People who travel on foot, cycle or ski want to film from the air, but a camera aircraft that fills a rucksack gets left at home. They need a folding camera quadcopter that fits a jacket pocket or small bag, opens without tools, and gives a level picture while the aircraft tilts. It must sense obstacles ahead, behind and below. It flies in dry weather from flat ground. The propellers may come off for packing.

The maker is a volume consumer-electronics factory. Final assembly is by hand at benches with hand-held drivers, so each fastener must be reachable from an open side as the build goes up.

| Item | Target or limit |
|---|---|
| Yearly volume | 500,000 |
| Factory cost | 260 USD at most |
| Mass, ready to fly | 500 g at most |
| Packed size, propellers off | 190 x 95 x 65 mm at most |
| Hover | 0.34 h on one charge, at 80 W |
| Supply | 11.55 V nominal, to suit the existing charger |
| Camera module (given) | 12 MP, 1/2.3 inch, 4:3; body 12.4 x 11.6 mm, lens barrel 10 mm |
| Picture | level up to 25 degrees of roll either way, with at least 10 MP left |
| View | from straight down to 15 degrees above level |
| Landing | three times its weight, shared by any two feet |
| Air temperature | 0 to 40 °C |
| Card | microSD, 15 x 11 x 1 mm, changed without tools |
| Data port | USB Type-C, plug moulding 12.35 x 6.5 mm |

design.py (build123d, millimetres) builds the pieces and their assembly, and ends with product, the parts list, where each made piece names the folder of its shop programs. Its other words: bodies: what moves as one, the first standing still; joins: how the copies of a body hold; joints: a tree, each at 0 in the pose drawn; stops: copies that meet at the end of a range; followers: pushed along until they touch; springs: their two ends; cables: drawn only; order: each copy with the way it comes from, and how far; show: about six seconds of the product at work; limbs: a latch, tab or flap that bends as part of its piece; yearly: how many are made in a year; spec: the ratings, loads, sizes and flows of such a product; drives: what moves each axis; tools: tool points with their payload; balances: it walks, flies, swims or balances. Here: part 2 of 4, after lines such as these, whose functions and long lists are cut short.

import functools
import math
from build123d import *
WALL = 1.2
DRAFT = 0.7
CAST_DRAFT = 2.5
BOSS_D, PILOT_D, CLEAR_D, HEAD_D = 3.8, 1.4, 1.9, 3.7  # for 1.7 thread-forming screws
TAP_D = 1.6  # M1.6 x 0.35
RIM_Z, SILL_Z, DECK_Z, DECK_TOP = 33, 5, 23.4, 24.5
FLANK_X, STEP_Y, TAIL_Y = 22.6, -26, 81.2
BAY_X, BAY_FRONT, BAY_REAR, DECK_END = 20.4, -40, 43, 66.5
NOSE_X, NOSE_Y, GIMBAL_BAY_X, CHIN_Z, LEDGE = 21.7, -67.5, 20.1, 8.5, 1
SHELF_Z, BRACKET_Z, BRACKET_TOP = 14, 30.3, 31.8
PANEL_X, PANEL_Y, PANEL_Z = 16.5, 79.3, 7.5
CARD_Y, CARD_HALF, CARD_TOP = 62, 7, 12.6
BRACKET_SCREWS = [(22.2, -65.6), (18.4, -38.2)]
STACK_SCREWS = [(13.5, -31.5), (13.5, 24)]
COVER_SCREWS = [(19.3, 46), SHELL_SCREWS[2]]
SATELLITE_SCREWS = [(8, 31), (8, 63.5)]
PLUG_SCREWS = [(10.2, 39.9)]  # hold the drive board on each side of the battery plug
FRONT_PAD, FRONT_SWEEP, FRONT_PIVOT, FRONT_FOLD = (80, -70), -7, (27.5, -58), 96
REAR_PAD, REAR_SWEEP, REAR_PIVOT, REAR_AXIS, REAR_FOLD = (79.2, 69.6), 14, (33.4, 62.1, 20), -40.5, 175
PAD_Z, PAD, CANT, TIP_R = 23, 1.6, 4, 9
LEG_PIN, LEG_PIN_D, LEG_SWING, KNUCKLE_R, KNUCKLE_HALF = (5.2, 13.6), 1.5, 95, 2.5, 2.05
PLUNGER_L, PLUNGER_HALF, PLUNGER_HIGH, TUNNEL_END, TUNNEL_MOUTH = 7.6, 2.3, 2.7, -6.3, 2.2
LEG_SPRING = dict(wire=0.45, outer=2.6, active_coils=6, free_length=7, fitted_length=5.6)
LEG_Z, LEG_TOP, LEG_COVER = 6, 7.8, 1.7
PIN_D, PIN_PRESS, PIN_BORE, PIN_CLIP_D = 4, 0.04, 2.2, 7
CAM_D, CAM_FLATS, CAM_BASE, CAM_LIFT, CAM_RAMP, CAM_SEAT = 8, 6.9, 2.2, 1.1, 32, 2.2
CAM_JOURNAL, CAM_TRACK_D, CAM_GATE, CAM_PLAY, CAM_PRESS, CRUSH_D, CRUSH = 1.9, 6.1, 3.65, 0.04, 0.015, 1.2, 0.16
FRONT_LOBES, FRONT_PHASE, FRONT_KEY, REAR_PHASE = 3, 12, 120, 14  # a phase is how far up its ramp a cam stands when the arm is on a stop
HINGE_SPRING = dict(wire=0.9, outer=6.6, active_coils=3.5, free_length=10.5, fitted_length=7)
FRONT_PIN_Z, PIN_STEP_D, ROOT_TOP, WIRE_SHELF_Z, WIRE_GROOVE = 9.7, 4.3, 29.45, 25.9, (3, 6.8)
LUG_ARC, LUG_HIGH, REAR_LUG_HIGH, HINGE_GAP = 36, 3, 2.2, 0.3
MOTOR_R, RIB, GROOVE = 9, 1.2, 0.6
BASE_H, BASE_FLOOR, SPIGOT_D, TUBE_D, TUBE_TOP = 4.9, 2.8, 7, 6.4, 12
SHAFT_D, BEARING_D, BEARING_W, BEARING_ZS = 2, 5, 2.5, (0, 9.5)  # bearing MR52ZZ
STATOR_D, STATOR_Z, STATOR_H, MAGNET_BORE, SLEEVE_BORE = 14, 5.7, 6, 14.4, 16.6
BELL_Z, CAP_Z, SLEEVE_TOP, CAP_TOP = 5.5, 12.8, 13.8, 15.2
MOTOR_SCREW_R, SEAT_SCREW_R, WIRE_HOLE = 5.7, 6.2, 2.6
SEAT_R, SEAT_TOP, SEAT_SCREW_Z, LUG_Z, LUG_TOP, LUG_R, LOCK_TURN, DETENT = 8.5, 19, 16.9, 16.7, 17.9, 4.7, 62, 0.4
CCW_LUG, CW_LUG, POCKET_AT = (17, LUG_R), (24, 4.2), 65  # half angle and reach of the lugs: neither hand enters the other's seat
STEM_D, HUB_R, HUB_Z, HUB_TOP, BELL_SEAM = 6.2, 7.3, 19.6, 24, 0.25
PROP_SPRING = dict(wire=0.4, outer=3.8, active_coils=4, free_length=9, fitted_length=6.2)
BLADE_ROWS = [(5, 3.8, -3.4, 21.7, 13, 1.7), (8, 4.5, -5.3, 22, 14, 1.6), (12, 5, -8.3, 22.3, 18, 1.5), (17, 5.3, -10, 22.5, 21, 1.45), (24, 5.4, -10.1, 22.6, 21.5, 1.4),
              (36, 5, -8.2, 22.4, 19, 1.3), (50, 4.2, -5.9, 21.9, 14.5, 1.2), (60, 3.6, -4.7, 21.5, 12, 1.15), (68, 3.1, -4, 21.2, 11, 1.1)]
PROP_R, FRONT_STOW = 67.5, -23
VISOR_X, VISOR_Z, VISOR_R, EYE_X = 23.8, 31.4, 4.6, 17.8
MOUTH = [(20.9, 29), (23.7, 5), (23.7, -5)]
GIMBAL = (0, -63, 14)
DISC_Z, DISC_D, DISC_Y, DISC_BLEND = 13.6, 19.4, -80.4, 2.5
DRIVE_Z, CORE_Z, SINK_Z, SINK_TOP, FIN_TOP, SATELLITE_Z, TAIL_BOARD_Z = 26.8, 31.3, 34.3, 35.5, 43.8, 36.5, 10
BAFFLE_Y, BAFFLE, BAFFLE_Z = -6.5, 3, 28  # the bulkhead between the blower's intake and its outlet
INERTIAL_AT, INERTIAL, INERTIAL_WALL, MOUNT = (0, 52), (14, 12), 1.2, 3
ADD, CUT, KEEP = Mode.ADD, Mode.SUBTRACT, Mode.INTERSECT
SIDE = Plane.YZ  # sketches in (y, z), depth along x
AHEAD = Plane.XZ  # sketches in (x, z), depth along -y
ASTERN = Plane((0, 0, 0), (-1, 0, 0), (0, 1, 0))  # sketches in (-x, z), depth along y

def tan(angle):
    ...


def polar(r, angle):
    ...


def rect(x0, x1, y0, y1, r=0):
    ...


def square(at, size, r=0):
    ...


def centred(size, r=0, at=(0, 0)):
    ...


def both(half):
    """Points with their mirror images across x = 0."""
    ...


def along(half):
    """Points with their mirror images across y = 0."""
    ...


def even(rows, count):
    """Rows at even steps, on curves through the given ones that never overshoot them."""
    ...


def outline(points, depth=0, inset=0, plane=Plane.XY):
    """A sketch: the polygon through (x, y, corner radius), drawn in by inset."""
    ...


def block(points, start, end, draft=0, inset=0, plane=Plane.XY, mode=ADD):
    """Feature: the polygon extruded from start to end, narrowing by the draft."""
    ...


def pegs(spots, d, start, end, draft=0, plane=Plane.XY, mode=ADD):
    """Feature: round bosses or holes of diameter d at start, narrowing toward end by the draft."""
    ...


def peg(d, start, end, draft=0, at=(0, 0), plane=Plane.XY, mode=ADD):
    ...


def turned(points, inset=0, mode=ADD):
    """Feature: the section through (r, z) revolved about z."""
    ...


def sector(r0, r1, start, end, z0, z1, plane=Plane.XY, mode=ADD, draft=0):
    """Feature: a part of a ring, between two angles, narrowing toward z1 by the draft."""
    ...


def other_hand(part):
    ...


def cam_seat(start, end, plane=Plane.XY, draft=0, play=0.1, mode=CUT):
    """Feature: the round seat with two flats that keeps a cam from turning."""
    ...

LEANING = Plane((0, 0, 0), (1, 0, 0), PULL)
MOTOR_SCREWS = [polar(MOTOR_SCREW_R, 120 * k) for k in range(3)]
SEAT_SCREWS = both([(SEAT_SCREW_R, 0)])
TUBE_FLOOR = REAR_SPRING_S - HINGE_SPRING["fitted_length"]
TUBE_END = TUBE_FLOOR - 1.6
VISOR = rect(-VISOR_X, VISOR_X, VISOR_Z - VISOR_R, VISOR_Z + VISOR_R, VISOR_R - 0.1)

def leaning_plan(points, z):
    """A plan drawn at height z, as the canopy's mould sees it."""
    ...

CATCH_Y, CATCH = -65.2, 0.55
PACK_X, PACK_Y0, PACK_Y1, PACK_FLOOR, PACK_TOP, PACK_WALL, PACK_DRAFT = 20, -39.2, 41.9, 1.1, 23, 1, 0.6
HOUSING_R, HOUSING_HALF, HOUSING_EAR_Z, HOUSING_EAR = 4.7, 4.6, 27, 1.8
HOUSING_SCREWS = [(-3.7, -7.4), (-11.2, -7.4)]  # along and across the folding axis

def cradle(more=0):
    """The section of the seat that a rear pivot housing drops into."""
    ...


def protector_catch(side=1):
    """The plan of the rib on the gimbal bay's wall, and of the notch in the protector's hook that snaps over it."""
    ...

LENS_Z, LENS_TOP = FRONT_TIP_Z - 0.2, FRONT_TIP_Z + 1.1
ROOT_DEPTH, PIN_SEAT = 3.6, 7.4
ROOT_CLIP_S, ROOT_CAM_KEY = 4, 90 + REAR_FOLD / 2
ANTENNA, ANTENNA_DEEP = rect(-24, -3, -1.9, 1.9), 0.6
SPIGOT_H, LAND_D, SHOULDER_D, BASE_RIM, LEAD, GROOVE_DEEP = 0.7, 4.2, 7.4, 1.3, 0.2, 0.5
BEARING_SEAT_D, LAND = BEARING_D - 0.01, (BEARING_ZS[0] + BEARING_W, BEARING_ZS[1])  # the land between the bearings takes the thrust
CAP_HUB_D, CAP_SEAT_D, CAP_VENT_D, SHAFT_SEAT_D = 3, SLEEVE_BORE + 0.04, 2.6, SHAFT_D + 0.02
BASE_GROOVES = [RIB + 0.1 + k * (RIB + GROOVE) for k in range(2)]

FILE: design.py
@functools.cache
def make_motor_base():
    ribs = [p for z in BASE_GROOVES for p in ((MOTOR_R, z), (MOTOR_R - GROOVE_DEEP, z), (MOTOR_R - GROOVE_DEEP, z + GROOVE), (MOTOR_R, z + GROOVE))]
    with BuildPart() as base:
        turned([(BEARING_SEAT_D / 2 + LEAD, -SPIGOT_H), (SPIGOT_D / 2 - 0.3, -SPIGOT_H), (SPIGOT_D / 2, 0.3 - SPIGOT_H), (SPIGOT_D / 2, 0), (MOTOR_R, 0), *ribs, (MOTOR_R, BASE_H), (MOTOR_R - BASE_RIM, BASE_H),
                (MOTOR_R - BASE_RIM, BASE_FLOOR), (SHOULDER_D / 2, BASE_FLOOR), (SHOULDER_D / 2, STATOR_Z), (TUBE_D / 2, STATOR_Z), (TUBE_D / 2, TUBE_TOP - LEAD), (TUBE_D / 2 - LEAD, TUBE_TOP),
                (BEARING_SEAT_D / 2 + LEAD, TUBE_TOP), (BEARING_SEAT_D / 2, TUBE_TOP - LEAD), (BEARING_SEAT_D / 2, LAND[1]), (LAND_D / 2, LAND[1]),
                (LAND_D / 2, LAND[0]), (BEARING_SEAT_D / 2, LAND[0]), (BEARING_SEAT_D / 2, LEAD - SPIGOT_H)])
        pegs(MOTOR_SCREWS, TAP_D, 0, BASE_FLOOR, mode=CUT)
        peg(WIRE_HOLE, 0, BASE_FLOOR, at=(-MOTOR_SCREW_R, 0), mode=CUT)
    return base.part


def ring(outer, bore, z0, z1):
    with BuildPart() as part:
        peg(outer, z0, z1)
        peg(bore, z0, z1, mode=CUT)
    return part.part


@functools.cache
def make_grommet():
    bore, shank, flange = 0.95, WIRE_HOLE / 2 + 0.1, WIRE_HOLE / 2 + 0.5
    with BuildPart() as grommet:
        turned([(bore, 0), (shank, 0), (shank, BASE_FLOOR), (flange, BASE_FLOOR), (flange, BASE_FLOOR + 0.6), (bore, BASE_FLOOR + 0.6)])
    return grommet.part


BALL_D, BALL_R = 0.8, 1.75


@functools.cache
def make_bearing_outer():
    with BuildPart() as outer:
        add(ring(BEARING_D, 2 * BALL_R, 0, BEARING_W))
        with Locations((0, 0, BEARING_W / 2)):
            Torus(BALL_R, BALL_D / 2 + 0.01, mode=CUT)
    return outer.part


@functools.cache
def make_bearing_inner():
    with BuildPart() as inner:
        add(ring(3, SHAFT_D, 0, BEARING_W))
        with Locations((0, 0, BEARING_W / 2)):
            Torus(BALL_R, BALL_D / 2)
    return inner.part


@functools.cache
def make_stator():  # nine wound teeth
    with BuildPart() as stator:
        peg(TUBE_D + 1.6, STATOR_Z, STATOR_Z + STATOR_H)
        for k in range(9):
            tooth = Plane(Rot(Z=40 * k))
            block(along([(3.6, 0.5), (6.5, 0.5)]), STATOR_Z, STATOR_Z + STATOR_H, plane=tooth)
            block(along([(4.2, 1.25), (6.1, 1.8)]), STATOR_Z - 0.9, STATOR_Z + STATOR_H + 0.7, plane=tooth)
            sector(6.4, STATOR_D / 2, -16, 16, STATOR_Z, STATOR_Z + STATOR_H, tooth)
        peg(TUBE_D + 0.04, 0, TUBE_TOP + 1, mode=CUT)
    return stator.part


@functools.cache
def make_magnet_ring():
    return ring(SLEEVE_BORE - 0.06, MAGNET_BORE, STATOR_Z, STATOR_Z + STATOR_H + 0.4)


@functools.cache
def make_rotor_sleeve():
    with BuildPart() as sleeve:
        turned([(SLEEVE_BORE / 2, BELL_Z), (MOTOR_R, BELL_Z), (MOTOR_R, SLEEVE_TOP - BELL_SEAM), (MOTOR_R - BELL_SEAM, SLEEVE_TOP), (SLEEVE_BORE / 2, SLEEVE_TOP)])
    return sleeve.part


CAP_VENTS = [polar(5.6, a) for a in (50, 90, 130, 230, 270, 310)]
SPRING_PEG_D, SPRING_PEG_TOP = 3.15, CAP_TOP + 0.8  # grips the spring's last turn, so that it stays when a propeller is changed


@functools.cache
def make_bell_cap():
    with BuildPart() as cap:
        turned([(SHAFT_D / 2, TUBE_TOP), (CAP_HUB_D / 2, TUBE_TOP), (CAP_HUB_D / 2, CAP_Z), (CAP_SEAT_D / 2 - 0.3, CAP_Z), (CAP_SEAT_D / 2, CAP_Z + 0.3), (CAP_SEAT_D / 2, SLEEVE_TOP),
                (MOTOR_R - BELL_SEAM, SLEEVE_TOP), (MOTOR_R, SLEEVE_TOP + BELL_SEAM), (MOTOR_R, CAP_TOP - 0.4), (MOTOR_R - 0.4, CAP_TOP), (SPRING_PEG_D / 2, CAP_TOP),
                (SPRING_PEG_D / 2, SPRING_PEG_TOP - LEAD), (SPRING_PEG_D / 2 - LEAD, SPRING_PEG_TOP), (SHAFT_D / 2, SPRING_PEG_TOP)])
        pegs(SEAT_SCREWS, TAP_D, CAP_Z, CAP_TOP, mode=CUT)
        pegs(CAP_VENTS, CAP_VENT_D, CAP_Z, CAP_TOP, mode=CUT)
    return cap.part


SHAFT_END, CLIP_Z, CLIP_W, CLIP_GROOVE, SHIM = -2.1, -1.25, 0.45, 1.5, 0.8  # DIN 6799 1.5


@functools.cache
def make_rotor_shaft():
    r, seat = SHAFT_D / 2, SHAFT_SEAT_D / 2
    with BuildPart() as shaft:
        turned([(0, SHAFT_END), (r - 0.2, SHAFT_END), (r, SHAFT_END + 0.2), (r, CLIP_Z), (CLIP_GROOVE / 2, CLIP_Z), (CLIP_GROOVE / 2, CLIP_Z + CLIP_W), (r, CLIP_Z + CLIP_W),
                (r, TUBE_TOP), (seat, TUBE_TOP), (seat, HUB_TOP - 0.3), (seat - 0.3, HUB_TOP), (0, HUB_TOP)])
    return shaft.part


SEAT_WELL_D, POCKETS = 3.35, (POCKET_AT, POCKET_AT + 180)  # well of a screw head


def seat_outlets(mode=ADD):
    """Features: the slots by which the spinning seat throws out the air that has cooled the stator."""
    return [sector(LUG_R + 1.5, SEAT_R + 0.5, middle - 45, middle + 45, CAP_TOP, CAP_TOP + 1, mode=mode) for middle in (90, 270)]


@functools.cache
def propeller_seat(half, reach):
    """The bayonet: lugs enter by the notches, turn under the detents and rise into the pockets, whose far walls drive them."""
    with BuildPart() as seat:
        turned([(0, CAP_TOP), (SEAT_R, CAP_TOP), (SEAT_R - 0.05, SEAT_TOP - 1.2, 1), (SEAT_R - 1.6, SEAT_TOP, 1), (0, SEAT_TOP)])
        for pocket in POCKETS:
            sector(2, reach + 0.2, pocket - half - 1.5, pocket + LOCK_TURN, CAP_TOP, LUG_TOP - DETENT, mode=CUT)
            sector(2, reach + 0.2, pocket - half - 1.5, pocket + half + 1.5, CAP_TOP, LUG_TOP, mode=CUT)
            sector(2, reach + 0.2, pocket + LOCK_TURN - half - 2, pocket + LOCK_TURN + half + 2, CAP_TOP, SEAT_TOP, mode=CUT)
        for middle in (90, 270):
            sector(LUG_R + 1.2, SEAT_R - 1.2, middle - 55, middle + 55, CAP_TOP, SEAT_TOP - 1.5, mode=CUT)
        seat_outlets(CUT)
        peg(STEM_D + 0.1, CAP_TOP, SEAT_TOP, mode=CUT)
        pegs(SEAT_SCREWS, SEAT_WELL_D, SEAT_SCREW_Z, SEAT_TOP, mode=CUT)
        pegs(SEAT_SCREWS, 1.75, CAP_TOP, SEAT_TOP, mode=CUT)
    return seat.part


def make_seat_ccw():
    return propeller_seat(*CCW_LUG)


@functools.cache
def make_seat_cw():
    return other_hand(propeller_seat(*CW_LUG))


BLADE_LAND = 0.5


def blade_point(row, share, height):
    """A point of a blade's section: share of the chord behind the leading edge, height above the flat underside."""
    r, lead, trail, z, pitch, _ = row
    return Vector(r, lead + (trail - lead) * share, z - (lead - trail) * share * tan(pitch) + height)


@functools.cache
def blade():
    sections = []
    for row in even(BLADE_ROWS, 15):
        at, rise = functools.partial(blade_point, row), row[5] / math.cos(math.radians(row[4])) - BLADE_LAND
        back = Edge.make_bezier(at(0, BLADE_LAND), at(0.02, BLADE_LAND + 1.15 * rise), at(0.35, BLADE_LAND + 1.2 * rise), at(0.9, BLADE_LAND + 1.05 * rise), at(1, BLADE_LAND))
        sections.append(Wire([Edge.make_line(at(0, 0), at(0, BLADE_LAND)), back, Edge.make_line(at(1, BLADE_LAND), at(1, 0)), Edge.make_line(at(1, 0), at(0, 0))]))
    with BuildPart() as part:
        add(Solid.make_loft(sections))
        block([(0, -15), (60, -15), (PROP_R, -3.3, 2), (PROP_R, 2.6, 2), (62, 12), (0, 12)], 10, 30, mode=KEEP)
    return part.part


@functools.cache
def propeller_blank(half, reach):
    """Turns counter-clockwise. Its lugs lie under the blades, so that it cannot rock on them."""
    with BuildPart() as prop:
        turned([(0, HUB_Z), (HUB_R, HUB_Z), (HUB_R - 0.03, HUB_TOP - 1.5, 0.8), (3, HUB_TOP - 0.6), (0, HUB_TOP - 0.6)])
        ridge = [(-9.6, 1.5, 1.3), (0, 4.6, 11), (9.6, 1.5, 1.3)]
        loft([outline(along(ridge), HUB_TOP - 2.2), outline(along([(0.86 * x, 0.72 * y, 0.75 * r) for x, y, r in ridge]), HUB_TOP)], ruled=True)
        loft([outline(along(ridge), HUB_TOP - 2.2), outline(along([(0.72 * x, 0.9 * y, 0.7 * r) for x, y, r in ridge]), HUB_Z + 0.2)], ruled=True)
        with PolarLocations(0, 2):
            add(blade())
        peg(STEM_D, HUB_Z, LUG_Z)
        for middle in (0, 180):
            sector(2.5, reach, middle - half, middle + half, LUG_Z, LUG_TOP)
        peg(PROP_SPRING["outer"] + 0.4, LUG_Z, CAP_TOP + PROP_SPRING["fitted_length"], DRAFT, mode=CUT)
        peg(SHAFT_SEAT_D + 0.05, LUG_Z, HUB_TOP, mode=CUT)
    return prop.part


def make_propeller_ccw():
    return propeller_blank(*CCW_LUG)


@functools.cache
def make_propeller_cw():
    return other_hand(propeller_blank(*CW_LUG))


# ---------------------------------------------------------------- nose

BEZEL_BACK, EYE_Y = -77.2, -78.6


@functools.cache
def make_nose_bezel():
    with BuildPart() as bezel:
        block(VISOR, -BEZEL_BACK - 1.5, 90, 1, 0.12, AHEAD)
        block(both([(0, -85.9, 90), (25, -80.6), (25, -70)]), 20, 40, mode=KEEP)
        block(rect(-30, 30, -70, BEZEL_BACK), 20, 40, mode=CUT)
        block(rect(-12.6, 12.6, VISOR_Z - VISOR_R + WALL, VISOR_Z + VISOR_R - WALL, 1), -BEZEL_BACK, 80.8, 2, plane=AHEAD, mode=CUT)
        eyes = both([(EYE_X, VISOR_Z)])
        pegs(eyes, 3.4, 0.5 - EYE_Y, 86, -31, AHEAD, CUT)
        pegs(eyes, 3.4, 70, 85, plane=AHEAD, mode=CUT)
        pegs(eyes, 4.5, 70, -EYE_Y, plane=AHEAD, mode=CUT)
    return bezel.part


PROTECTOR_X, PROTECTOR_Z, PROTECTOR_END, HOOK_ROOT_Z = 25.4, 0.2, BAY_FRONT - 1.8, 3
RAIL_Z, LENS_RIB = 6.1, [(-81, 6.65, 10.6, 0.55), (-73, 6.8, 10.4, 0.45), (-69.8, 9.2, 10.3, 0.4)]  # rows of y, inner and outer radius, half thickness


@functools.cache
def protector_body(wall=0):
    with BuildPart() as body:
        block(leaning_plan(both([(0, -77.2, 80), (21, -75.2, 6), (27, -69), (27, -20)]), lambda y: DISC_Z), -40, 80, inset=wall, plane=LEANING)
        disc = peg(DISC_D - 1.6 * wall + 0.6, -DISC_Y - wall, 66, -17, (0, DISC_Z), AHEAD)
        fillet([edge for edge in body.faces().filter_by(GeomType.CONE)[0].edges() if edge.geom_type not in (GeomType.LINE, GeomType.CIRCLE)], DISC_BLEND + wall)
        block([(-90, 21), (-65, -3), (-20, -3), (-20, 50), (-90, 50)], -40, 40, inset=wall, plane=SIDE, mode=KEEP)
        add(disc)
        block(rect(-PROTECTOR_X, PROTECTOR_X, PROTECTOR_Z, 45, 8), -PROTECTOR_END - 2 * wall, 90, 0.6, wall, AHEAD, KEEP)
    return body.part


def protector_mouth(mode=ADD):
    """Features: what the protector leaves free for the frame and for the canopy."""
    return [block([(-70, 60), (-70, CHIN_Z - 0.15), (-30, CHIN_Z - 0.6), (-30, 60)], -40, 40, plane=SIDE, mode=mode),
            block(both([(MOUTH[0][0] - 0.2, VISOR_Z - VISOR_R - 0.2), (23, CHIN_Z + 0.3), (30, CHIN_Z + 0.3), (30, 50)]), 30, 95, plane=AHEAD, mode=mode)]


def hook_reliefs(mode=ADD):
    """Features: the slot that frees the end of each hook to spring, and the notch in its lip."""
    slot = lambda side: rect(side * (GIMBAL_BAY_X - 3), side * (GIMBAL_BAY_X + 0.2), CATCH_Y - 3.4, CATCH_Y - 2.6)
    return [cut for side in (1, -1) for cut in (block(slot(side), HOOK_ROOT_Z, SHELF_Z, -1, mode=mode), block(protector_catch(side), CHIN_Z, SHELF_Z, inset=-0.08, mode=mode))]


@functools.cache
def make_gimbal_protector():
    x, ledge = GIMBAL_BAY_X - LEDGE - 0.05, CHIN_Z + WALL - 0.05
    with BuildPart() as hooks:  # they slide on the frame's ledges
        for side in (1, -1):
            block([(side * a, b) for a, b in [(x - 1.6, 0), (x, 0), (x, ledge), (x + 1, ledge), (x + 1, ledge + 1.6), (x - 1.6, ledge + 1.6)]], 78, 62, 0.55, plane=AHEAD)
        hook_reliefs(CUT)
        add(protector_body(WALL / 2), mode=KEEP)
    with BuildPart() as nest:  # two ramped rails level the camera, and four ribs close round its lens
        for side in (1, -1):
            block(rect(side * 4.15, side * 5.85, 0, RAIL_Z + 0.07), -DISC_Y, 45, 0.55, plane=AHEAD)
        block([(-44, 1), (-44, 9), (-57.5, 9), (-57.5, RAIL_Z)], -10, 10, plane=SIDE, mode=CUT)
        for angle in range(45, 360, 90):
            radial = Plane(Pos(Z=GIMBAL[2]) * ASTERN.location * Rot(Z=angle))
            loft([outline(rect(inner, outer, -half, half), y, plane=radial) for y, inner, outer, half in LENS_RIB], ruled=True)
        add(protector_body(WALL / 2), mode=KEEP)
    with BuildPart() as protector:
        add(protector_body())
        add(protector_body(WALL), mode=CUT)
        protector_mouth(CUT)
        add([hooks.part, nest.part])
        peg(DISC_D - 1.2, -DISC_Y - 0.25, 85, at=(0, DISC_Z), plane=AHEAD, mode=CUT)
        peg(DISC_D - 2.4, -DISC_Y - 0.3, -DISC_Y, at=(0, DISC_Z), plane=AHEAD)
    return protector.part


# ---------------------------------------------------------------- folding hinges

def cam_lobe(middle, crest, z, inner, outer):
    """A lobe on the track between two diameters: a flat crest of that angle between two ramps."""
    fan = lambda half: [(0, 0), *(polar(CAM_D, angle) for angle in (-half, 0, half))]
    with BuildPart() as lobe:
        plane = Plane(Rot(Z=middle))
        loft([outline(fan(crest / 2 + CAM_RAMP), z, plane=plane), outline(fan(crest / 2), z + CAM_LIFT, plane=plane)], ruled=True)
        peg(outer, 0, 2 * z, mode=KEEP)
        peg(inner, 0, 2 * z, mode=CUT)
    return lobe.part


def cam(lobes, journal=0):
    """lobes: rows of middle, crest, inner and outer diameter. Two flats key it; a third, small one keeps the gate's stub off the seat."""
    top = CAM_BASE + journal
    with BuildPart() as part:
        peg(CAM_D + 1, 0, top)
        add([cam_lobe(middle, crest, top, inner, outer) for middle, crest, inner, outer in lobes])
        peg(CAM_D, 0, 2 * top, mode=KEEP)
        for side in (1, -1):
            block(rect(-5, 5, side * CAM_FLATS / 2, side * 5), 0, CAM_BASE if journal else 2 * top, mode=CUT)
        block(rect(-5, -CAM_GATE, -5, 5), 0, 2 * top, mode=CUT)
        peg(PIN_D + (0.04 if journal else 0.1), 0, 2 * top, mode=CUT)
    return part.part


# One lobe on an outer track and one opposite on an inner one: the valleys lie further apart than the arm folds, so it is pressed on both stops
REAR_CREST = REAR_FOLD / 2 + REAR_PHASE - CAM_RAMP
REAR_LOBES = [(0, REAR_CREST, CAM_TRACK_D + 0.15, CAM_D + 0.5), (180, REAR_CREST, PIN_D - 1, CAM_TRACK_D - 0.15)]


@functools.cache
def make_front_cam():
    pitch = 360 / FRONT_LOBES
    return cam([(k * pitch, pitch / 2 - CAM_RAMP, PIN_D - 1, CAM_D + 0.5) for k in range(FRONT_LOBES)])


@functools.cache
def make_rear_cam():
    return cam(REAR_LOBES)


@functools.cache
def make_root_cam():
    """Pressed into the rear arm; its round neck is the hinge's outer journal."""
    return cam(REAR_LOBES, CAM_JOURNAL)


def coil(spring):
    return ring(spring["outer"], spring["outer"] - 2 * spring["wire"], 0, spring["fitted_length"])


@functools.cache
def make_hinge_spring():
    return coil(HINGE_SPRING)


@functools.cache
def make_propeller_spring():
    return coil(PROP_SPRING)


@functools.cache
def make_leg_spring():
    return coil(LEG_SPRING)


PIN_HEAD_D, PIN_HEAD_H, PIN_CHAMFER, KNURL_L, FRONT_PIN_L = 6, 1.2, 0.3, 2, BRACKET_TOP - FRONT_PIN_Z
FRONT_PIN_PROFILE = [(0, -FRONT_PIN_L), (PIN_D / 2 - PIN_CHAMFER, -FRONT_PIN_L), (PIN_D / 2, PIN_CHAMFER - FRONT_PIN_L), (PIN_D / 2, -KNURL_L), (PIN_STEP_D / 2, 0.2 - KNURL_L), (PIN_STEP_D / 2, 0),
                     (PIN_HEAD_D / 2, 0), (PIN_HEAD_D / 2, PIN_HEAD_H - PIN_CHAMFER), (PIN_HEAD_D / 2 - PIN_CHAMFER, PIN_HEAD_H), (0, PIN_HEAD_H)]
PIN_GROOVE_D, PIN_GROOVE_W, CLIP_T = 3.2, 0.65, 0.6  # DIN 6799 3.2
FRONT_GROOVE = FRONT_PIN_Z - ROOT_TOP - CLIP_T
REAR_GROOVES = [TUBE_END - CLIP_T, ROOT_CLIP_S - PIN_GROOVE_W + CLIP_T]
REAR_PIN_END, BORE_CHAMFER, LINER_BORE, LINER_OVER = TUBE_END - PIN_GROOVE_W - 1.2, 0.25, 1.9, 0.3


@functools.cache
def make_front_pin():
    """Pressed into the frame from below; cams, spring and arm go over it, and its tip is the front bracket's dowel."""
    with BuildPart() as pin:
        turned(FRONT_PIN_PROFILE)
        turned(rect(PIN_GROOVE_D / 2, PIN_D, FRONT_GROOVE, FRONT_GROOVE + PIN_GROOVE_W), mode=CUT)
    return pin.part


@functools.cache
def make_rear_pin():
    """Hollow, for the motor's wires. A clip at each end takes the spring's force."""
    r, c, bore, b = PIN_D / 2, PIN_CHAMFER, PIN_BORE / 2, BORE_CHAMFER
    with BuildPart() as pin:
        turned([(bore, REAR_PIN_END + b), (bore + b, REAR_PIN_END), (r - c, REAR_PIN_END), (r, REAR_PIN_END + c), (r, PIN_SEAT - c), (r - c, PIN_SEAT), (bore + b, PIN_SEAT), (bore, PIN_SEAT - b)])
        for groove in REAR_GROOVES:
            turned(rect(PIN_GROOVE_D / 2, PIN_D, groove, groove + PIN_GROOVE_W), mode=CUT)
    return pin.part


@functools.cache
def make_pin_liner():
    return ring(PIN_BORE + 0.02, LINER_BORE, REAR_PIN_END - LINER_OVER, PIN_SEAT + LINER_OVER)

HOUSING_FACE, HOUSING_SPLIT, HOUSING_MOUTH = -HINGE_GAP, -1.8, -CAM_JOURNAL - CAM_LIFT - 0.15
HOUSING_UP = Plane((0, -REAR_PIVOT[2], 0), (0, 0, 1), (0, 1, 0))  # the frame's plan, seen from the housing


@functools.cache
def make_pivot_housing_left():
    ear = HOUSING_EAR_Z - REAR_PIVOT[2]
    with BuildPart() as housing:
        block(cradle(), HOUSING_SPLIT, HOUSING_FACE)
        block(centred((2 * HOUSING_HALF, 2 * HOUSING_R), HOUSING_HALF - 0.1), HOUSING_SPLIT, TUBE_END, 0.3)
        block([(-4.4, 1), (-3.2, 1), (-3.2, ear + HOUSING_EAR, 0.6), (-9.4, ear + HOUSING_EAR), (-9.4, ear), (-4.4, ear, 0.6)], HOUSING_SPLIT, TUBE_END + 0.9, 0.3)
        for spot in HOUSING_SCREWS:
            peg(3.4, HOUSING_EAR_Z + 0.5, HOUSING_EAR_Z + HOUSING_EAR, at=spot, plane=HOUSING_UP)
        cam_seat(HOUSING_FACE, TUBE_FLOOR, Plane(Rot(Z=90)), 0.25, CAM_PLAY)
        peg(CAM_D + 0.08, 0, HOUSING_MOUTH, mode=CUT)
        peg(CAM_D + 0.6, HOUSING_FACE, HOUSING_FACE - 0.3, 45, mode=CUT)
        peg(PIN_D + 0.06, 0, TUBE_END - 1, mode=CUT)
        pegs(HOUSING_SCREWS, CLEAR_D, HOUSING_EAR_Z - 1, HOUSING_EAR_Z + 2, plane=HOUSING_UP, mode=CUT)
    return housing.part


@functools.cache
def make_pivot_housing_right():
    return other_hand(make_pivot_housing_left())


LAMP_AT, LAMP_Z, LAMP_SIZE = (-1.2, 0), 17, (6.4, 8)
TUNNEL = centred((2 * PLUNGER_HALF + 0.2, PLUNGER_HIGH + 0.2), at=(0, LEG_PIN[1]))


def tunnel(mouth=TUNNEL_MOUTH, mode=ADD):
    """Feature: the way of the leg's plunger and spring."""
    return block(TUNNEL, TUNNEL_END, mouth, -0.5, plane=SIDE, mode=mode)


@functools.cache
def make_lamp_lens():  # the tunnel's walls lead the light down
    roof, half = LEG_PIN[1] + PLUNGER_HIGH / 2 + 1.25, PLUNGER_HALF + 1.3
    with BuildPart() as lens:
        block(rect(-10, 0.8, -10, 10), LENS_Z, LENS_TOP)
        block(rect(-10, TUNNEL_MOUTH, -half, half), LENS_Z, roof, 1)
        for side in (1, -1):
            x = LAMP_AT[0] + side * (LAMP_SIZE[0] / 2 - 0.45)
            block(rect(x - 0.55, x + 0.55, -3, 3), roof, LAMP_Z, 1)
        peg(2 * (TIP_R - WALL) + 0.15, LENS_Z, PAD_Z, 1, mode=KEEP)
        tunnel(mode=CUT)
    return lens.part


@functools.cache
def make_antenna():
    with BuildPart() as antenna:
        block(ANTENNA, LEG_Z + 0.1, LEG_Z + ANTENNA_DEEP)
    return antenna.part


# ---------------------------------------------------------------- gimbal

DAMPERS = [(12.2, -67.4), (12.2, -49.6)]
DAMPER_NECK, DAMPER_BULGE, DAMPER_WALL, PLATE_Z, PLATE = 4.6, 1.65, 0.5, 35.3, 1.2
GIMBAL_MOTOR_D, GIMBAL_MOTOR_H, PILOT, PILOT_L, HOLLOW, FLANGE = 11, 5.5, 5, 1.4, 3, 2
FLANGE_SCREWS, SUNK_HOLE, SUNK_D = along([(0, 4.25)]), 1.8, 3.2  # for countersunk M1.6
TAB_R, TAB_HALF, TAB_Z, STOP_R, STOP_D, STOP_H = 7.1, 8, (2.3, 3.3), 6.8, 2, 3.4  # a tab on each rotor runs between two posts
PAN_RANGE, ROLL_RANGE, TILT_RANGE = [-12, 12], [-30, 30], [-100, 22]
TILT_SEAT, ROLL_SEAT, PAN_SEAT = 8.4, 12.4, PLATE_Z - GIMBAL[2] - GIMBAL_MOTOR_H  # from the camera's centre to each rotor's face
PAN_AFT = 3.5  # the pan axis passes through the centre of mass of all that it turns
PAN_AT = (0, GIMBAL[1] + PAN_AFT)
SENSOR, SENSOR_DEEP, BARREL_D, BARREL_L = 6, 3, 4.4, 3  # vision camera module
EYE_WALL_Y = EYE_Y + BARREL_L + SENSOR_DEEP
BRACKET_PLAN = [(11.8, -80.7, 0.8), (12.2, EYE_WALL_Y + 0.2), (21.2, EYE_WALL_Y + 0.2), (25.4, -66.5), (30.8, -60.3, 2.5), (30.5, -55.3, 2.5), (21.4, -50, 3), (20.9, -35.8, 2), (15.8, -35.8, 2), (15, -45.5, 2)]
BRACKET_BORE = PIN_D + 0.05
BRACKET_WINDOW = both([(8.4, -70.5, 6), (8.4, -40)])  # open behind, so that the gimbal has room to sway


@functools.cache
def make_front_bracket():
    floor = VISOR_Z - SENSOR / 2
    with BuildPart() as bracket:
        block(both(BRACKET_PLAN), BRACKET_Z, BRACKET_TOP, CAST_DRAFT)
        for side in (1, -1):
            block(rect(side * 14.4, side * 21.1, EYE_WALL_Y, EYE_WALL_Y + 1.5), floor, VISOR_Z + SENSOR / 2, 1.5)
            block(rect(side * 14.4, side * 21.1, EYE_WALL_Y - 2.6, EYE_WALL_Y + 1.5), floor, floor - 1.2, CAST_DRAFT)
            block(rect(side * 17.4, side * 19, -71.8, -42), BRACKET_TOP, BRACKET_TOP + 1.8, 4)
        block(BRACKET_WINDOW, BRACKET_Z, BRACKET_TOP, -5, mode=CUT)
        pegs(both(DAMPERS), DAMPER_NECK, BRACKET_Z, BRACKET_TOP, -3, mode=CUT)
        pegs(both(BRACKET_SCREWS), CLEAR_D, BRACKET_Z, BRACKET_TOP, mode=CUT)
        pegs(both([FRONT_PIVOT]), BRACKET_BORE, BRACKET_Z, BRACKET_TOP, mode=CUT)
    return bracket.part


def damper_section(end=0):
    """The outside of a damper's necks and ball, run on past its ends."""
    low, high, neck = BRACKET_TOP - BRACKET_Z, PLATE_Z - BRACKET_Z, DAMPER_NECK / 2
    axis, bottom, top = -min(end, DAMPER_WALL), -1 - end, high + PLATE + 1 + end
    return [(axis, bottom), (neck, bottom), (neck, low), (neck + 0.3, low), (neck + DAMPER_BULGE, (low + high) / 2, 1), (neck + 0.3, high), (neck, high), (neck, top), (axis, top)]


@functools.cache
def make_damper():
    """A thin hollow ball of 30 Shore A: four of them carry the gimbal at about 50 Hz, a third of the rotors' speed in hover."""
    neck = DAMPER_NECK / 2
    with BuildPart() as damper:
        turned(damper_section())
        for z, out in ((0, -1), (PLATE_Z + PLATE - BRACKET_Z, 1)):
            turned([(0, z), (neck + 0.6, z), (neck + 0.6, z + 0.3 * out), (neck, z + out), (0, z + out)])
        turned(damper_section(1), DAMPER_WALL, CUT)
    return damper.part


def stop_posts(span, clock=0):
    """Where the posts stand that a rotor's tab meets at the ends of its range."""
    clear = TAB_HALF + math.degrees(math.asin((STOP_D / 2 - TAB_Z[0] * tan(CAST_DRAFT) + 0.02) / STOP_R))
    return [polar(STOP_R, clock + span[0] - clear), polar(STOP_R, clock + span[1] + clear)]


def countersunk(casting, seats):
    """The casting with a countersunk hole at each seat, whose z points out of it."""
    with BuildPart() as part:
        add(casting)
        for seat in seats:
            peg(SUNK_HOLE, 0.2, -2.2, plane=Plane(seat), mode=CUT)
            peg(SUNK_D + 2, 1, -1, 45, plane=Plane(seat), mode=CUT)
    return part.part


PLATE_SEATS = [Pos(*PAN_AT, PLATE_Z + PLATE) * Rot(Z=90) * Pos(*spot) for spot in FLANGE_SCREWS]


@functools.cache
def plate_casting():
    (x, y0), (_, y1) = DAMPERS
    edge = x + DAMPER_NECK / 2 + 1.5
    with BuildPart() as plate:
        block(both([(0, y0 - 0.8), (edge, y0 - 4.6, 2.8), (edge, y0 + 3.4, 2), (6.8, y0 + 5.4, 2), (6.8, y1 - 5.6, 2), (edge, y1 - 3.4, 2), (edge, y1 + 4.6, 2.8), (0, y1 + 0.4, 8)]), PLATE_Z, PLATE_Z + PLATE, CAST_DRAFT)
        pegs(stop_posts(PAN_RANGE, 90), STOP_D, PLATE_Z, PLATE_Z - STOP_H, CAST_DRAFT, Plane(Pos(*PAN_AT)))
        pegs(both(DAMPERS), DAMPER_NECK, PLATE_Z, PLATE_Z + PLATE, -3, mode=CUT)
        peg(PILOT + 0.06, PLATE_Z, PLATE_Z + PLATE, -3, PAN_AT, mode=CUT)
    return plate.part


@functools.cache
def make_gimbal_plate():
    return countersunk(plate_casting(), PLATE_SEATS)


@functools.cache
def make_gimbal_stator():
    with BuildPart() as stator:
        turned([(HOLLOW / 2, -PILOT_L), (PILOT / 2 - LEAD, -PILOT_L), (PILOT / 2, LEAD - PILOT_L), (PILOT / 2, 0), (GIMBAL_MOTOR_D / 2, 0), (GIMBAL_MOTOR_D / 2, FLANGE), (3.3, FLANGE),
                (3.3, GIMBAL_MOTOR_H - FLANGE - 0.05), (HOLLOW / 2, GIMBAL_MOTOR_H - FLANGE - 0.05)])
        pegs(FLANGE_SCREWS, TAP_D, 0, FLANGE, mode=CUT)
    return stator.part


@functools.cache
def make_gimbal_rotor():
    top = GIMBAL_MOTOR_H
    with BuildPart() as rotor:
        turned([(3.35, FLANGE + 0.1), (GIMBAL_MOTOR_D / 2, FLANGE + 0.1), (GIMBAL_MOTOR_D / 2, top), (PILOT / 2, top), (PILOT / 2, top + PILOT_L - LEAD), (PILOT / 2 - LEAD, top + PILOT_L),
                (HOLLOW / 2, top + PILOT_L), (HOLLOW / 2, top - FLANGE), (3.35, top - FLANGE)])
        sector(GIMBAL_MOTOR_D / 2 - 0.5, TAB_R, -TAB_HALF, TAB_HALF, *TAB_Z)
        pegs(FLANGE_SCREWS, TAP_D, top - FLANGE - 0.4, top, mode=CUT)
    return rotor.part


YOKE_HALF, YOKE_FOOT, YOKE_DRAFT, ROLL_CLOCK = 6.4, 7, 1.6, -90
# Each yoke: the stator's face, the rotor's face, how far that rotor's axis lies toward the stator, the stator's range and its turn
PAN_YOKE = ROLL_SEAT + GIMBAL_MOTOR_H, PAN_SEAT, PAN_AFT, ROLL_RANGE, ROLL_CLOCK
ROLL_YOKE = TILT_SEAT + GIMBAL_MOTOR_H, ROLL_SEAT, 0, [-TILT_RANGE[1], -TILT_RANGE[0]], 0


def yoke_flank(stator_face, rotor_face, shift, *_):
    """The drafted inner face of a yoke's turned leg, as two points (x, z)."""
    return [(rotor_face - PLATE, shift - YOKE_FOOT), (rotor_face - PLATE - (stator_face - shift + YOKE_FOOT) * tan(YOKE_DRAFT), stator_face, 0.8)]


def yoke_seats(stator_face, rotor_face, shift, span, clock):
    """The seats of the two screws into the stator, then of the two into the rotor."""
    return [*(Pos(Z=stator_face + PLATE) * Rot(Z=clock) * Pos(*spot) for spot in FLANGE_SCREWS),
            *(Pos(rotor_face - PLATE - YOKE_FOOT * tan(YOKE_DRAFT), y, shift) * Rot(Y=-90) for _, y in FLANGE_SCREWS)]


def yoke_casting(stator_face, rotor_face, shift, span, clock):
    """An angle whose one leg (square to z) holds the next motor inside, and whose other (square to x) is turned by the motor outside it."""
    leg = lambda length: along([(-YOKE_HALF, YOKE_HALF, YOKE_HALF - 0.2), (3.2, YOKE_HALF, 6), (8.2, 4, 4), (length, 4)])
    with BuildPart() as part:
        block(leg(rotor_face - 0.9), stator_face, stator_face + PLATE, CAST_DRAFT)
        pegs(stop_posts(span, clock), STOP_D + 1.2, stator_face, stator_face + PLATE, CAST_DRAFT)
        block(leg(stator_face + PLATE - shift), rotor_face - 2.4, rotor_face, CAST_DRAFT, plane=Plane((0, 0, shift), (0, 0, 1), (1, 0, 0)))
        block([(0, shift - YOKE_FOOT), *yoke_flank(stator_face, rotor_face, shift), (0, stator_face)], -8, 8, plane=AHEAD, mode=CUT)
        pegs(stop_posts(span, clock), STOP_D, stator_face, stator_face - STOP_H, CAST_DRAFT)
        peg(PILOT + 0.06, stator_face, stator_face + PLATE, -3, mode=CUT)
        peg(PILOT + 0.02, rotor_face - 2.4, rotor_face, -1.5, (0, shift), SIDE, CUT)
    return part.part


@functools.cache
def make_roll_yoke():
    return countersunk(yoke_casting(*ROLL_YOKE), yoke_seats(*ROLL_YOKE))


@functools.cache
def make_pan_yoke():
    return countersunk(yoke_casting(*PAN_YOKE), yoke_seats(*PAN_YOKE))


CAMERA_HALF, CAMERA_BACK, CAMERA_FRONT, CAMERA_WALL, CAMERA_DRAFT, LENS_D, LENS_FRONT, MODULE_BACK = 8.3, -5.6, 5.6, 1.1, 2, 10, 11, 0.2
CAMERA = rect(-CAMERA_HALF, CAMERA_HALF, -7.8, 7.8, 2.6)
CASE_SEATS = [Pos(CAMERA_HALF - CAMERA_WALL + CAMERA_BACK * tan(CAST_DRAFT), y, 0) * Rot(Y=-90) for _, y in FLANGE_SCREWS]
WEIGHT_SEAT = Plane((-CAMERA_HALF - CAMERA_BACK * tan(CAMERA_DRAFT), 0, 0), (0, 1, 0), (-1, 0, tan(CAMERA_DRAFT)))  # on the case's far flank: x up, y aft
ACCESS_D, WEIGHT, WEIGHT_H = 3.3, rect(-6.4, 6.4, -4.4, 7.2, 2), 4.8


@functools.cache
def case_casting():
    """Depth runs from the gimbal's centre toward the lens."""
    with BuildPart() as case:
        block(CAMERA, CAMERA_BACK, CAMERA_FRONT, CAMERA_DRAFT)
        peg(LENS_D + 3.4, CAMERA_FRONT, LENS_FRONT, 2.5)
        peg(GIMBAL_MOTOR_D, 7, TILT_SEAT, 3, plane=SIDE)
        block(CAMERA, CAMERA_BACK, CAMERA_FRONT - 1.2, CAST_DRAFT, CAMERA_WALL, mode=CUT)
        peg(LENS_D + 1, CAMERA_FRONT - 1.2, LENS_FRONT, 3.5, mode=CUT)
        peg(PILOT + 0.02, 6, TILT_SEAT, -1.5, plane=SIDE, mode=CUT)
    return case.part


@functools.cache
def make_camera_case():
    with BuildPart() as case:
        add(countersunk(case_casting(), CASE_SEATS))
        pegs([spot[::-1] for spot in FLANGE_SCREWS], ACCESS_D, -CAMERA_HALF, -6, plane=SIDE, mode=CUT)  # for the screws and their driver
    return case.part


@functools.cache
def make_balance_weight():
    """It balances the tilt motor about the roll axis and the lens about the tilt axis; its pegs shut the case's access holes."""
    with BuildPart() as weight:
        block(WEIGHT, 0, WEIGHT_H, CAST_DRAFT)
        pegs([spot[::-1] for spot in FLANGE_SCREWS], ACCESS_D - 0.1, 0, -0.9, 5)
    return weight.part


@functools.cache
def make_camera_back():
    with BuildPart() as back:
        block(CAMERA, CAMERA_BACK, CAMERA_BACK - 1.1, 5)
        block(CAMERA, CAMERA_BACK, CAMERA_BACK + 0.8, 5, 1.16)
        for x in (-4.5, -1.5, 1.5, 4.5):
            block(rect(x - 0.7, x + 0.7, -5, 5), CAMERA_BACK - 1.1, CAMERA_BACK - 2, 8)
    return back.part


@functools.cache
def make_camera_module():
    with BuildPart() as module:
        block(rect(-6.2, 6.2, -5.8, 5.8, 1), MODULE_BACK, CAMERA_FRONT - 1.2)
        peg(LENS_D, 2, LENS_FRONT - 0.4)
        peg(LENS_D - 3, LENS_FRONT - 0.9, LENS_FRONT, -50, mode=CUT)
    return module.part


@functools.cache
def make_vision_camera():
    with BuildPart() as camera:
        block(rect(-SENSOR / 2, SENSOR / 2, -SENSOR / 2, SENSOR / 2), 0, SENSOR_DEEP)
        peg(BARREL_D, SENSOR_DEEP, SENSOR_DEEP + BARREL_L)
    return camera.part


# ---------------------------------------------------------------- tail and belly

REAR_EYES, REAR_EYE_Y, PANEL_SCREWS = [(11.6, 29)], 83.4, [(4.4, 29)]
REAR_BRACKET_Y = PANEL_Y - SENSOR_DEEP
REAR_BRACKET_BACK = REAR_BRACKET_Y - 1.6
PORT_Z, KEY_X, KEY_Z, KEY_D, KEY_L = TAIL_BOARD_Z + 2.4, 12.8, TAIL_BOARD_Z + 1.6, 4.2, 0.9
PORT = rect(-6.5, 6.5, PORT_Z - 3.5, PORT_Z + 3.5, 2)  # clears a USB Type-C plug of 12.35 x 6.5
CARD_PLUG_X, CARD_FLANGE_X, CARD_END_X, DOOR_FLANGE, SOFT_FIT, GRIP_RIB = BAY_X + 0.9, FLANK_X + 0.15, 21.8, 0.9, 0.15, 1
VENT_HALF, VENT_ZS = 1, [17.8 + 3.05 * k for k in range(3)]


@functools.cache
def make_tail_panel():
    face = PANEL_Y + WALL
    with BuildPart() as panel:
        block(rect(-PANEL_X - 1.1, PANEL_X + 1.1, PANEL_Z, RIM_Z), PANEL_Y, face, plane=ASTERN)
        for x, z in both(REAR_EYES):
            block(rect(x - 4.7, x + 4.7, z - 3.7, z + 3.7, 2.2), face, REAR_EYE_Y, 3, plane=ASTERN)
        block(rect(-x, x, z - 2.2, z + 2.2), face, face + 0.8, 3, plane=ASTERN)
        pegs(both(PANEL_SCREWS), BOSS_D, PANEL_Y, REAR_BRACKET_Y, 1, ASTERN)
        pegs(both(REAR_EYES), BARREL_D + 0.15, PANEL_Y - 1, PANEL_Y + BARREL_L, plane=ASTERN, mode=CUT)
        pegs(both(REAR_EYES), 3, PANEL_Y + BARREL_L - 0.1, REAR_EYE_Y, -24, ASTERN, CUT)
        pegs(both(PANEL_SCREWS), PILOT_D, REAR_BRACKET_Y, face - 0.2, plane=ASTERN, mode=CUT)
        for z in VENT_ZS:
            for x in (-10.4, 0, 10.4):
                block(rect(x - 4.5, x + 4.5, z - VENT_HALF, z + VENT_HALF, 0.7), PANEL_Y, face, plane=ASTERN, mode=CUT)
        block(PORT, PANEL_Y, face, plane=ASTERN, mode=CUT)
        peg(KEY_D, PANEL_Y, face, at=(-KEY_X, KEY_Z), plane=ASTERN, mode=CUT)
    return panel.part


@functools.cache
def make_rear_bracket():
    (x, z), = REAR_EYES
    with BuildPart() as bracket:
        block(rect(-15.9, 15.9, z - 4.3, z + 3.4, 1), REAR_BRACKET_Y, REAR_BRACKET_BACK, CAST_DRAFT, plane=ASTERN)
        for side in (1, -1):
            block(rect(side * (x - 3), side * (x + 3), z - 4.2, z - SENSOR / 2), REAR_BRACKET_Y, REAR_BRACKET_Y + 1.5, 3, plane=ASTERN)
        pegs(both(PANEL_SCREWS), CLEAR_D, REAR_BRACKET_Y, REAR_BRACKET_BACK, plane=ASTERN, mode=CUT)
    return bracket.part


PORT_TAB = rect(PORT[1][0] + 0.8, PORT[1][0] + 3.4, PORT_Z - 2, PORT_Z + 2)
CARD_TAB = rect(CARD_Y + CARD_HALF + 0.8, CARD_Y + CARD_HALF + 3.4, SILL_Z + 1.5, SILL_Z + 5.5)
TAB_LIFT = 0.6  # room for a nail under a door's tab


@functools.cache
def make_port_door():
    face = PANEL_Y + WALL
    with BuildPart() as door:
        block(PORT, face, face + DOOR_FLANGE, 8, -0.8, ASTERN)
        block(rect(PORT_TAB[0][0] - 1.2, PORT_TAB[1][0], PORT_TAB[0][1], PORT_TAB[2][1]), face + TAB_LIFT, face + TAB_LIFT + DOOR_FLANGE, 3, plane=ASTERN)
        block(PORT, face, PANEL_Y + 0.1, 0, 0.05, ASTERN)
        pegs(both([(3, PORT_Z + side * (PORT[2][1] - PORT_Z + SOFT_FIT - GRIP_RIB / 2)) for side in (1, -1)]), GRIP_RIB, face, PANEL_Y + 0.1, 2, ASTERN)
        block(PORT, PANEL_Y, face, 5, 0.95, ASTERN, CUT)
    return door.part


@functools.cache
def make_card_door():
    half = CARD_HALF - 0.2
    with BuildPart() as door:
        block(rect(CARD_Y - CARD_HALF - 0.8, CARD_Y + CARD_HALF + 0.8, SILL_Z - 0.7, CARD_TOP + 0.7, 1), CARD_FLANGE_X, CARD_FLANGE_X + DOOR_FLANGE, 8, plane=SIDE)
        block(rect(CARD_TAB[0][0] - 1.2, CARD_TAB[1][0], CARD_TAB[0][1], CARD_TAB[2][1]), CARD_FLANGE_X + TAB_LIFT, CARD_FLANGE_X + TAB_LIFT + DOOR_FLANGE, 3, plane=SIDE)
        block(rect(CARD_Y - half, CARD_Y + half, SILL_Z + 0.05, CARD_TOP - 0.1), CARD_FLANGE_X, CARD_PLUG_X, plane=SIDE)
        pegs([(CARD_Y + side * (CARD_HALF - 0.07 + SOFT_FIT - GRIP_RIB / 2), z) for side in (1, -1) for z in (SILL_Z + 1.5, CARD_TOP - 1.5)], GRIP_RIB, CARD_FLANGE_X, CARD_PLUG_X, 2, SIDE)
        block(rect(CARD_Y - half + 0.9, CARD_Y + half - 0.9, SILL_Z + 1, CARD_TOP + 1), CARD_PLUG_X, CARD_FLANGE_X, 2, plane=SIDE, mode=CUT)
    return door.part


@functools.cache
def make_key():
    """A translucent push key, lit from behind; its outer face, at z = 0, lies sunk so that the floor can't press it."""
    with BuildPart() as key:
        turned([(0, 0), (KEY_D / 2 - 0.2, 0), (KEY_D / 2 + SOFT_FIT, -0.4), (KEY_D / 2 + SOFT_FIT, -KEY_L), (KEY_D / 2 + 0.7, -KEY_L), (KEY_D / 2 + 0.7, -KEY_L - 0.7),
                (1.5, -KEY_L - 0.7), (1.5, -0.6), (0.7, -0.6), (0.7, -KEY_L - 0.8), (0, -KEY_L - 0.8)])
    return key.part


BELLY_EYES, BELLY_POSTS, BELLY_Z, COVER_Z, COVER_SEAT_Z = [(14.3, 53)], [(8.4, 52), (8.4, 73.4)], 3.6, 1, 3.8
RANGER = rect(-5.4, 5.4, 50.4, 55.6, 0.5)
COVER_PLAN = both([(FLANK_X, BAY_REAR + 0.3, 0.5), (FLANK_X, TAIL_Y, 5.8)])
COVER_FLOOR = both([(FLANK_X - 2.2, BAY_REAR + 0.8, 0.5), (FLANK_X - 2.2, TAIL_Y - 5.4, 4)])


COVER_NOOKS = [rect(side * (x - HEAD_D / 2), side * 30, y - way * HEAD_D / 2, y + way * 10, 1.7) for (x, y), way in zip(COVER_SCREWS, (-1, 1)) for side in (1, -1)]


COVER_KNEE, COVER_RISE = 58, 4.2  # the floor rises behind the sensors, so that the aircraft stands on its rear feet


def cover_rise(z, mode=CUT):
    """Feature: what lies under the floor's rising part."""
    return block([(COVER_KNEE, z), (90, z + (90 - COVER_KNEE) * tan(COVER_RISE)), (90, 0), (COVER_KNEE, 0)], -30, 30, plane=SIDE, mode=mode)


@functools.cache
def cover_room():
    with BuildPart() as room:
        loft([outline(COVER_PLAN, SILL_Z, 1.2), outline(COVER_PLAN, SILL_Z - 0.9, 1.3), outline(COVER_FLOOR, COVER_Z + 1.1, 0.9)], ruled=True)
        cover_rise(COVER_Z + 1.1)
    return room.part


def cover_sinks(mode=ADD):
    """Features: the screw heads' wells."""
    return [*(block(nook, 0, COVER_SEAT_Z, 1, mode=mode) for nook in COVER_NOOKS), pegs(both(BELLY_POSTS[:1]), HEAD_D, 0, BELLY_Z - WALL, 1, mode=mode)]


@functools.cache
def make_bottom_cover():
    with BuildPart() as room:
        add(cover_room())
        for nook in COVER_NOOKS:
            block(nook, 0, SILL_Z, 1, -WALL, mode=CUT)
    with BuildPart() as cover:
        loft([outline(COVER_PLAN, SILL_Z), outline(COVER_PLAN, SILL_Z - 1.3, 0.1), outline(COVER_FLOOR, COVER_Z)], ruled=True)
        cover_rise(COVER_Z)
        add(room.part, mode=CUT)
        pegs(both(BELLY_POSTS[:1]), HEAD_D + 2.2, COVER_Z + 1, BELLY_Z, 2)
        pegs(both(BELLY_POSTS[1:]), 2.2, COVER_Z + 1.8, BELLY_Z, 2)
        cover_sinks(CUT)
        pegs(both(COVER_SCREWS + BELLY_POSTS[:1]), CLEAR_D, 0, SILL_Z, mode=CUT)
        pegs(both(BELLY_EYES), 6.2, COVER_Z, COVER_Z + 1.2, 35, mode=CUT)
        block(RANGER, 0, COVER_Z + 1.2, inset=0.6, mode=CUT)
    return cover.part


@functools.cache
def make_belly_bracket():
    with BuildPart() as bracket:
        block(both([(14, 49.2, 1), (18.2, 49.6, 1), (18.2, 57, 1), (10.8, 59.5, 2), (10.8, 75.8, 2)]), BELLY_Z, BELLY_Z + PLATE, CAST_DRAFT)
        pegs(both(BELLY_POSTS), 4.2, BELLY_Z + PLATE, TAIL_BOARD_Z, CAST_DRAFT)
        block(rect(-6, 6, 59, 71.5, 2), BELLY_Z, BELLY_Z + PLATE, -5, mode=CUT)
        block(RANGER, BELLY_Z, BELLY_Z + PLATE, -3, 0.65, mode=CUT)
        pegs(both(BELLY_EYES), BARREL_D + 0.06, BELLY_Z, BELLY_Z + PLATE, -3, mode=CUT)
        pegs(both(BELLY_POSTS), TAP_D, BELLY_Z, TAIL_BOARD_Z, mode=CUT)
    return bracket.part


@functools.cache
def make_ranger():
    with BuildPart() as ranger:
        block(RANGER, BELLY_Z + PLATE, BELLY_Z + PLATE + 2.6)
        block(RANGER, COVER_Z + 0.3, BELLY_Z + PLATE, inset=0.7)
    return ranger.part


# ---------------------------------------------------------------- boards and cooling

THICK, THIN = 1, 0.8
STACK_HALF, STACK_FRONT, DRIVE_END, CORE_END = 17, -35.3, 43, 28
BLOWER_AT, BLOWER, BLOWER_H, BLOWER_EAR = (0, -16.5), 25, 5, 1.7
BLOWER_SCREWS = [(BLOWER_AT[0] + k * 10.2, BLOWER_AT[1] + k * 10.2) for k in (1, -1)]
PROCESSOR_AT, PROCESSOR, PROCESSOR_H, GAP_PAD = (0, 9), 12, 1.2, 0.5
SHIELD_AT, SHIELD_H = (0, -17.5), SINK_Z - CORE_Z - THICK - GAP_PAD
SHIELD = rect(-7.5, 7.5, SHIELD_AT[1] - 6.5, SHIELD_AT[1] + 6.5, 0.6)
RADIO, RADIO_H, CAN_WALL = 5, 0.9, 0.2
PATCH_AT, PATCH, PATCH_H = (0, 42.6), 18, 4
INERTIAL_Z = DECK_TOP + MOUNT
FIN_XS = [3.9 * (k - 2.5) for k in range(6)]
TAIL_BOARD_PLAN = [(-14, 49.3, 1), (14, 49.3, 1), (14, 54.2), (20.8, 54.2, 0.8), (20.8, 71.2, 0.8), (15.8, 71.2), (15.8, 77.8, 1), (-14, 77.8, 1)]
BATTERY_BOARD_Y, BATTERY_BOARD = 34.6, rect(-18.3, 18.3, 2.2, PACK_TOP - PACK_WALL - 0.2, 0.6)
BOARDS = {  # outline, thickness, holes
    "drive": (rect(-STACK_HALF, STACK_HALF, STACK_FRONT, DRIVE_END, 1.5), THICK, both(STACK_SCREWS + PLUG_SCREWS)),
    "core": (rect(-STACK_HALF, STACK_HALF, STACK_FRONT, CORE_END, 1.5), THICK, both(STACK_SCREWS)),
    "satellite": (rect(-11, 11, CORE_END + 0.3, 75, 1.5), THIN, both(SATELLITE_SCREWS)),
    "inertial": (centred(INERTIAL, 1), THIN, []),
    "gyro": (centred((11, 11), 1), THIN, []),
    "tail": (TAIL_BOARD_PLAN, THIN, both(BELLY_POSTS[1:])),
    "battery": (BATTERY_BOARD, THIN, []),
    "lamp": (centred(LAMP_SIZE, 0.6), THIN, []),
}


# Flat-cable sockets: x, y, and the way that the mouth faces
SOCKET_DEEP, SOCKET_HIGH = 2, 0.5
SOCKETS = {
    "drive": {"core": (14.2, 31.9, 0)},
    "core": {"gimbal": (-3.9, -32.4, -90), "camera": (6.8, -32.4, -90), "front left": (14.1, -25.3, 0), "front right": (-14.1, -25.3, 180), "rear left": (14.1, 16.5, 0), "rear right": (-14.1, 16.5, 180),
             "drive": (14.1, 4, 0), "tail": (-14.1, 4, 180), "blower": (-14.1, -12.6, 180), "satellite": (4.5, 25.1, 90), "inertial": (-4.5, 25.1, 90)},
    "satellite": {"core": (8.1, 55.4, 0)},
    "inertial": {"core": (0, -3.1, -90)},
    "tail": {"core": (-11.1, 62, 180), "belly left": (9, 52.2, -90), "belly right": (-9, 52.2, -90), "ranger": (0, 52.2, -90)},
}
# Solder pads, lamp plugs, coax sockets, and the camera cable's plug on the gyro board
PHASE_XS, PHASE_YS, LAMP_PLUG, LAMP_PITCH, COAX_AT, LAMP_LEAD, GYRO_PLUG = (2.3, 6.4, 10.5), (-21, 15.5), (3, -31.7), 1.2, (14, -19), [(-1.5, 0.9), (-1.5, -0.9)], (0, -2.8)


def board(name):
    plan, thickness, holes = BOARDS[name]
    with BuildPart() as part:
        block(plan, 0, thickness)
        if holes:
            pegs(holes, CLEAR_D, 0, thickness, mode=CUT)
    return part.part


@functools.cache
def make_drive_board():
    return board("drive")


@functools.cache
def make_core_board():
    return board("core")


@functools.cache
def make_satellite_board():
    return board("satellite")


@functools.cache
def make_inertial_board():
    return board("inertial")


@functools.cache
def make_gyro_board():
    return board("gyro")


@functools.cache
def make_tail_board():
    return board("tail")


@functools.cache
def make_battery_board():
    return board("battery")


@functools.cache
def make_lamp_board():
    return board("lamp")


def slab(plan, height):
    with BuildPart() as part:
        block(plan, 0, height)
    return part.part


@functools.cache
def make_inertial_mount():
    """Four of these carry the weighted unit at about 60 Hz, well under the rotors' speed."""
    return slab(square((0, 0), MOUNT, 0.5), MOUNT)


INERTIAL_ROOM, INERTIAL_TOP = 2.2, 4.2
INERTIAL_NOTCH = rect(-2.6, 2.6, -INERTIAL[1], 0)


@functools.cache
def make_inertial_cover():
    """Its weight tunes the mount, and it keeps the blower's draught off the barometer."""
    plan = centred(INERTIAL, 0.6)
    with BuildPart() as cover:
        block(plan, 0, INERTIAL_TOP, CAST_DRAFT, -INERTIAL_WALL)
        block(plan, 0, THIN, CAST_DRAFT, -0.1, mode=CUT)
        block(plan, 0, INERTIAL_ROOM, CAST_DRAFT, 0.25, mode=CUT)
        block(INERTIAL_NOTCH, 0, THIN + 0.9, CAST_DRAFT, mode=CUT)
    return cover.part


@functools.cache
def make_radio():
    return slab(square(SHIELD_AT, RADIO), RADIO_H)


@functools.cache
def make_radio_pad():
    return slab(square(SHIELD_AT, RADIO, 0.5), 1.5 * (SHIELD_H - CAN_WALL - RADIO_H))  # squeezed by a third


# With the deck's rib and the sink's, two foam pieces wall the blower's intake off from its outlet: air comes in by the gimbal bay and leaves by the tail
BAFFLE_PLAN = both([(0, 45.7), (11, 45.3), (19.6, 44.3, 1), (22.3, 41.5, 1), (23.2, 38), (23.1, RIM_Z), (22.2, BAFFLE_Z), (STACK_HALF, BAFFLE_Z), (STACK_HALF, CORE_Z + THICK),
                    (BLOWER / 2, CORE_Z + THICK), (BLOWER / 2, SINK_TOP + BLOWER_H)])


@functools.cache
def make_air_baffle():
    return slab(BAFFLE_PLAN, BAFFLE)


@functools.cache
def make_board_seal():
    return slab(centred((2 * STACK_HALF, BAFFLE + 2), 0.5, (0, BAFFLE_Y)), 4.4)  # squeezed to 3.5


@functools.cache
def make_processor():
    return slab(square(PROCESSOR_AT, PROCESSOR), PROCESSOR_H)


@functools.cache
def make_gap_pad():
    return slab(square((0, 0), PROCESSOR - 1, 1), 1.5 * GAP_PAD)  # squeezed by a third


@functools.cache
def make_patch():
    return slab(square(PATCH_AT, PATCH, 2), PATCH_H)


@functools.cache
def make_shield():
    with BuildPart() as shield:
        block(SHIELD, 0, SHIELD_H)
        block(SHIELD, 0, SHIELD_H - CAN_WALL, inset=CAN_WALL, mode=CUT)
    return shield.part


@functools.cache
def make_spacer():
    return ring(3.5, CLEAR_D, 0, CORE_Z - DRIVE_Z - THICK)


SINK_BOSS_Z, SINK_HALF, SINK_END = SINK_Z - 1.2, 12.4, 22.2
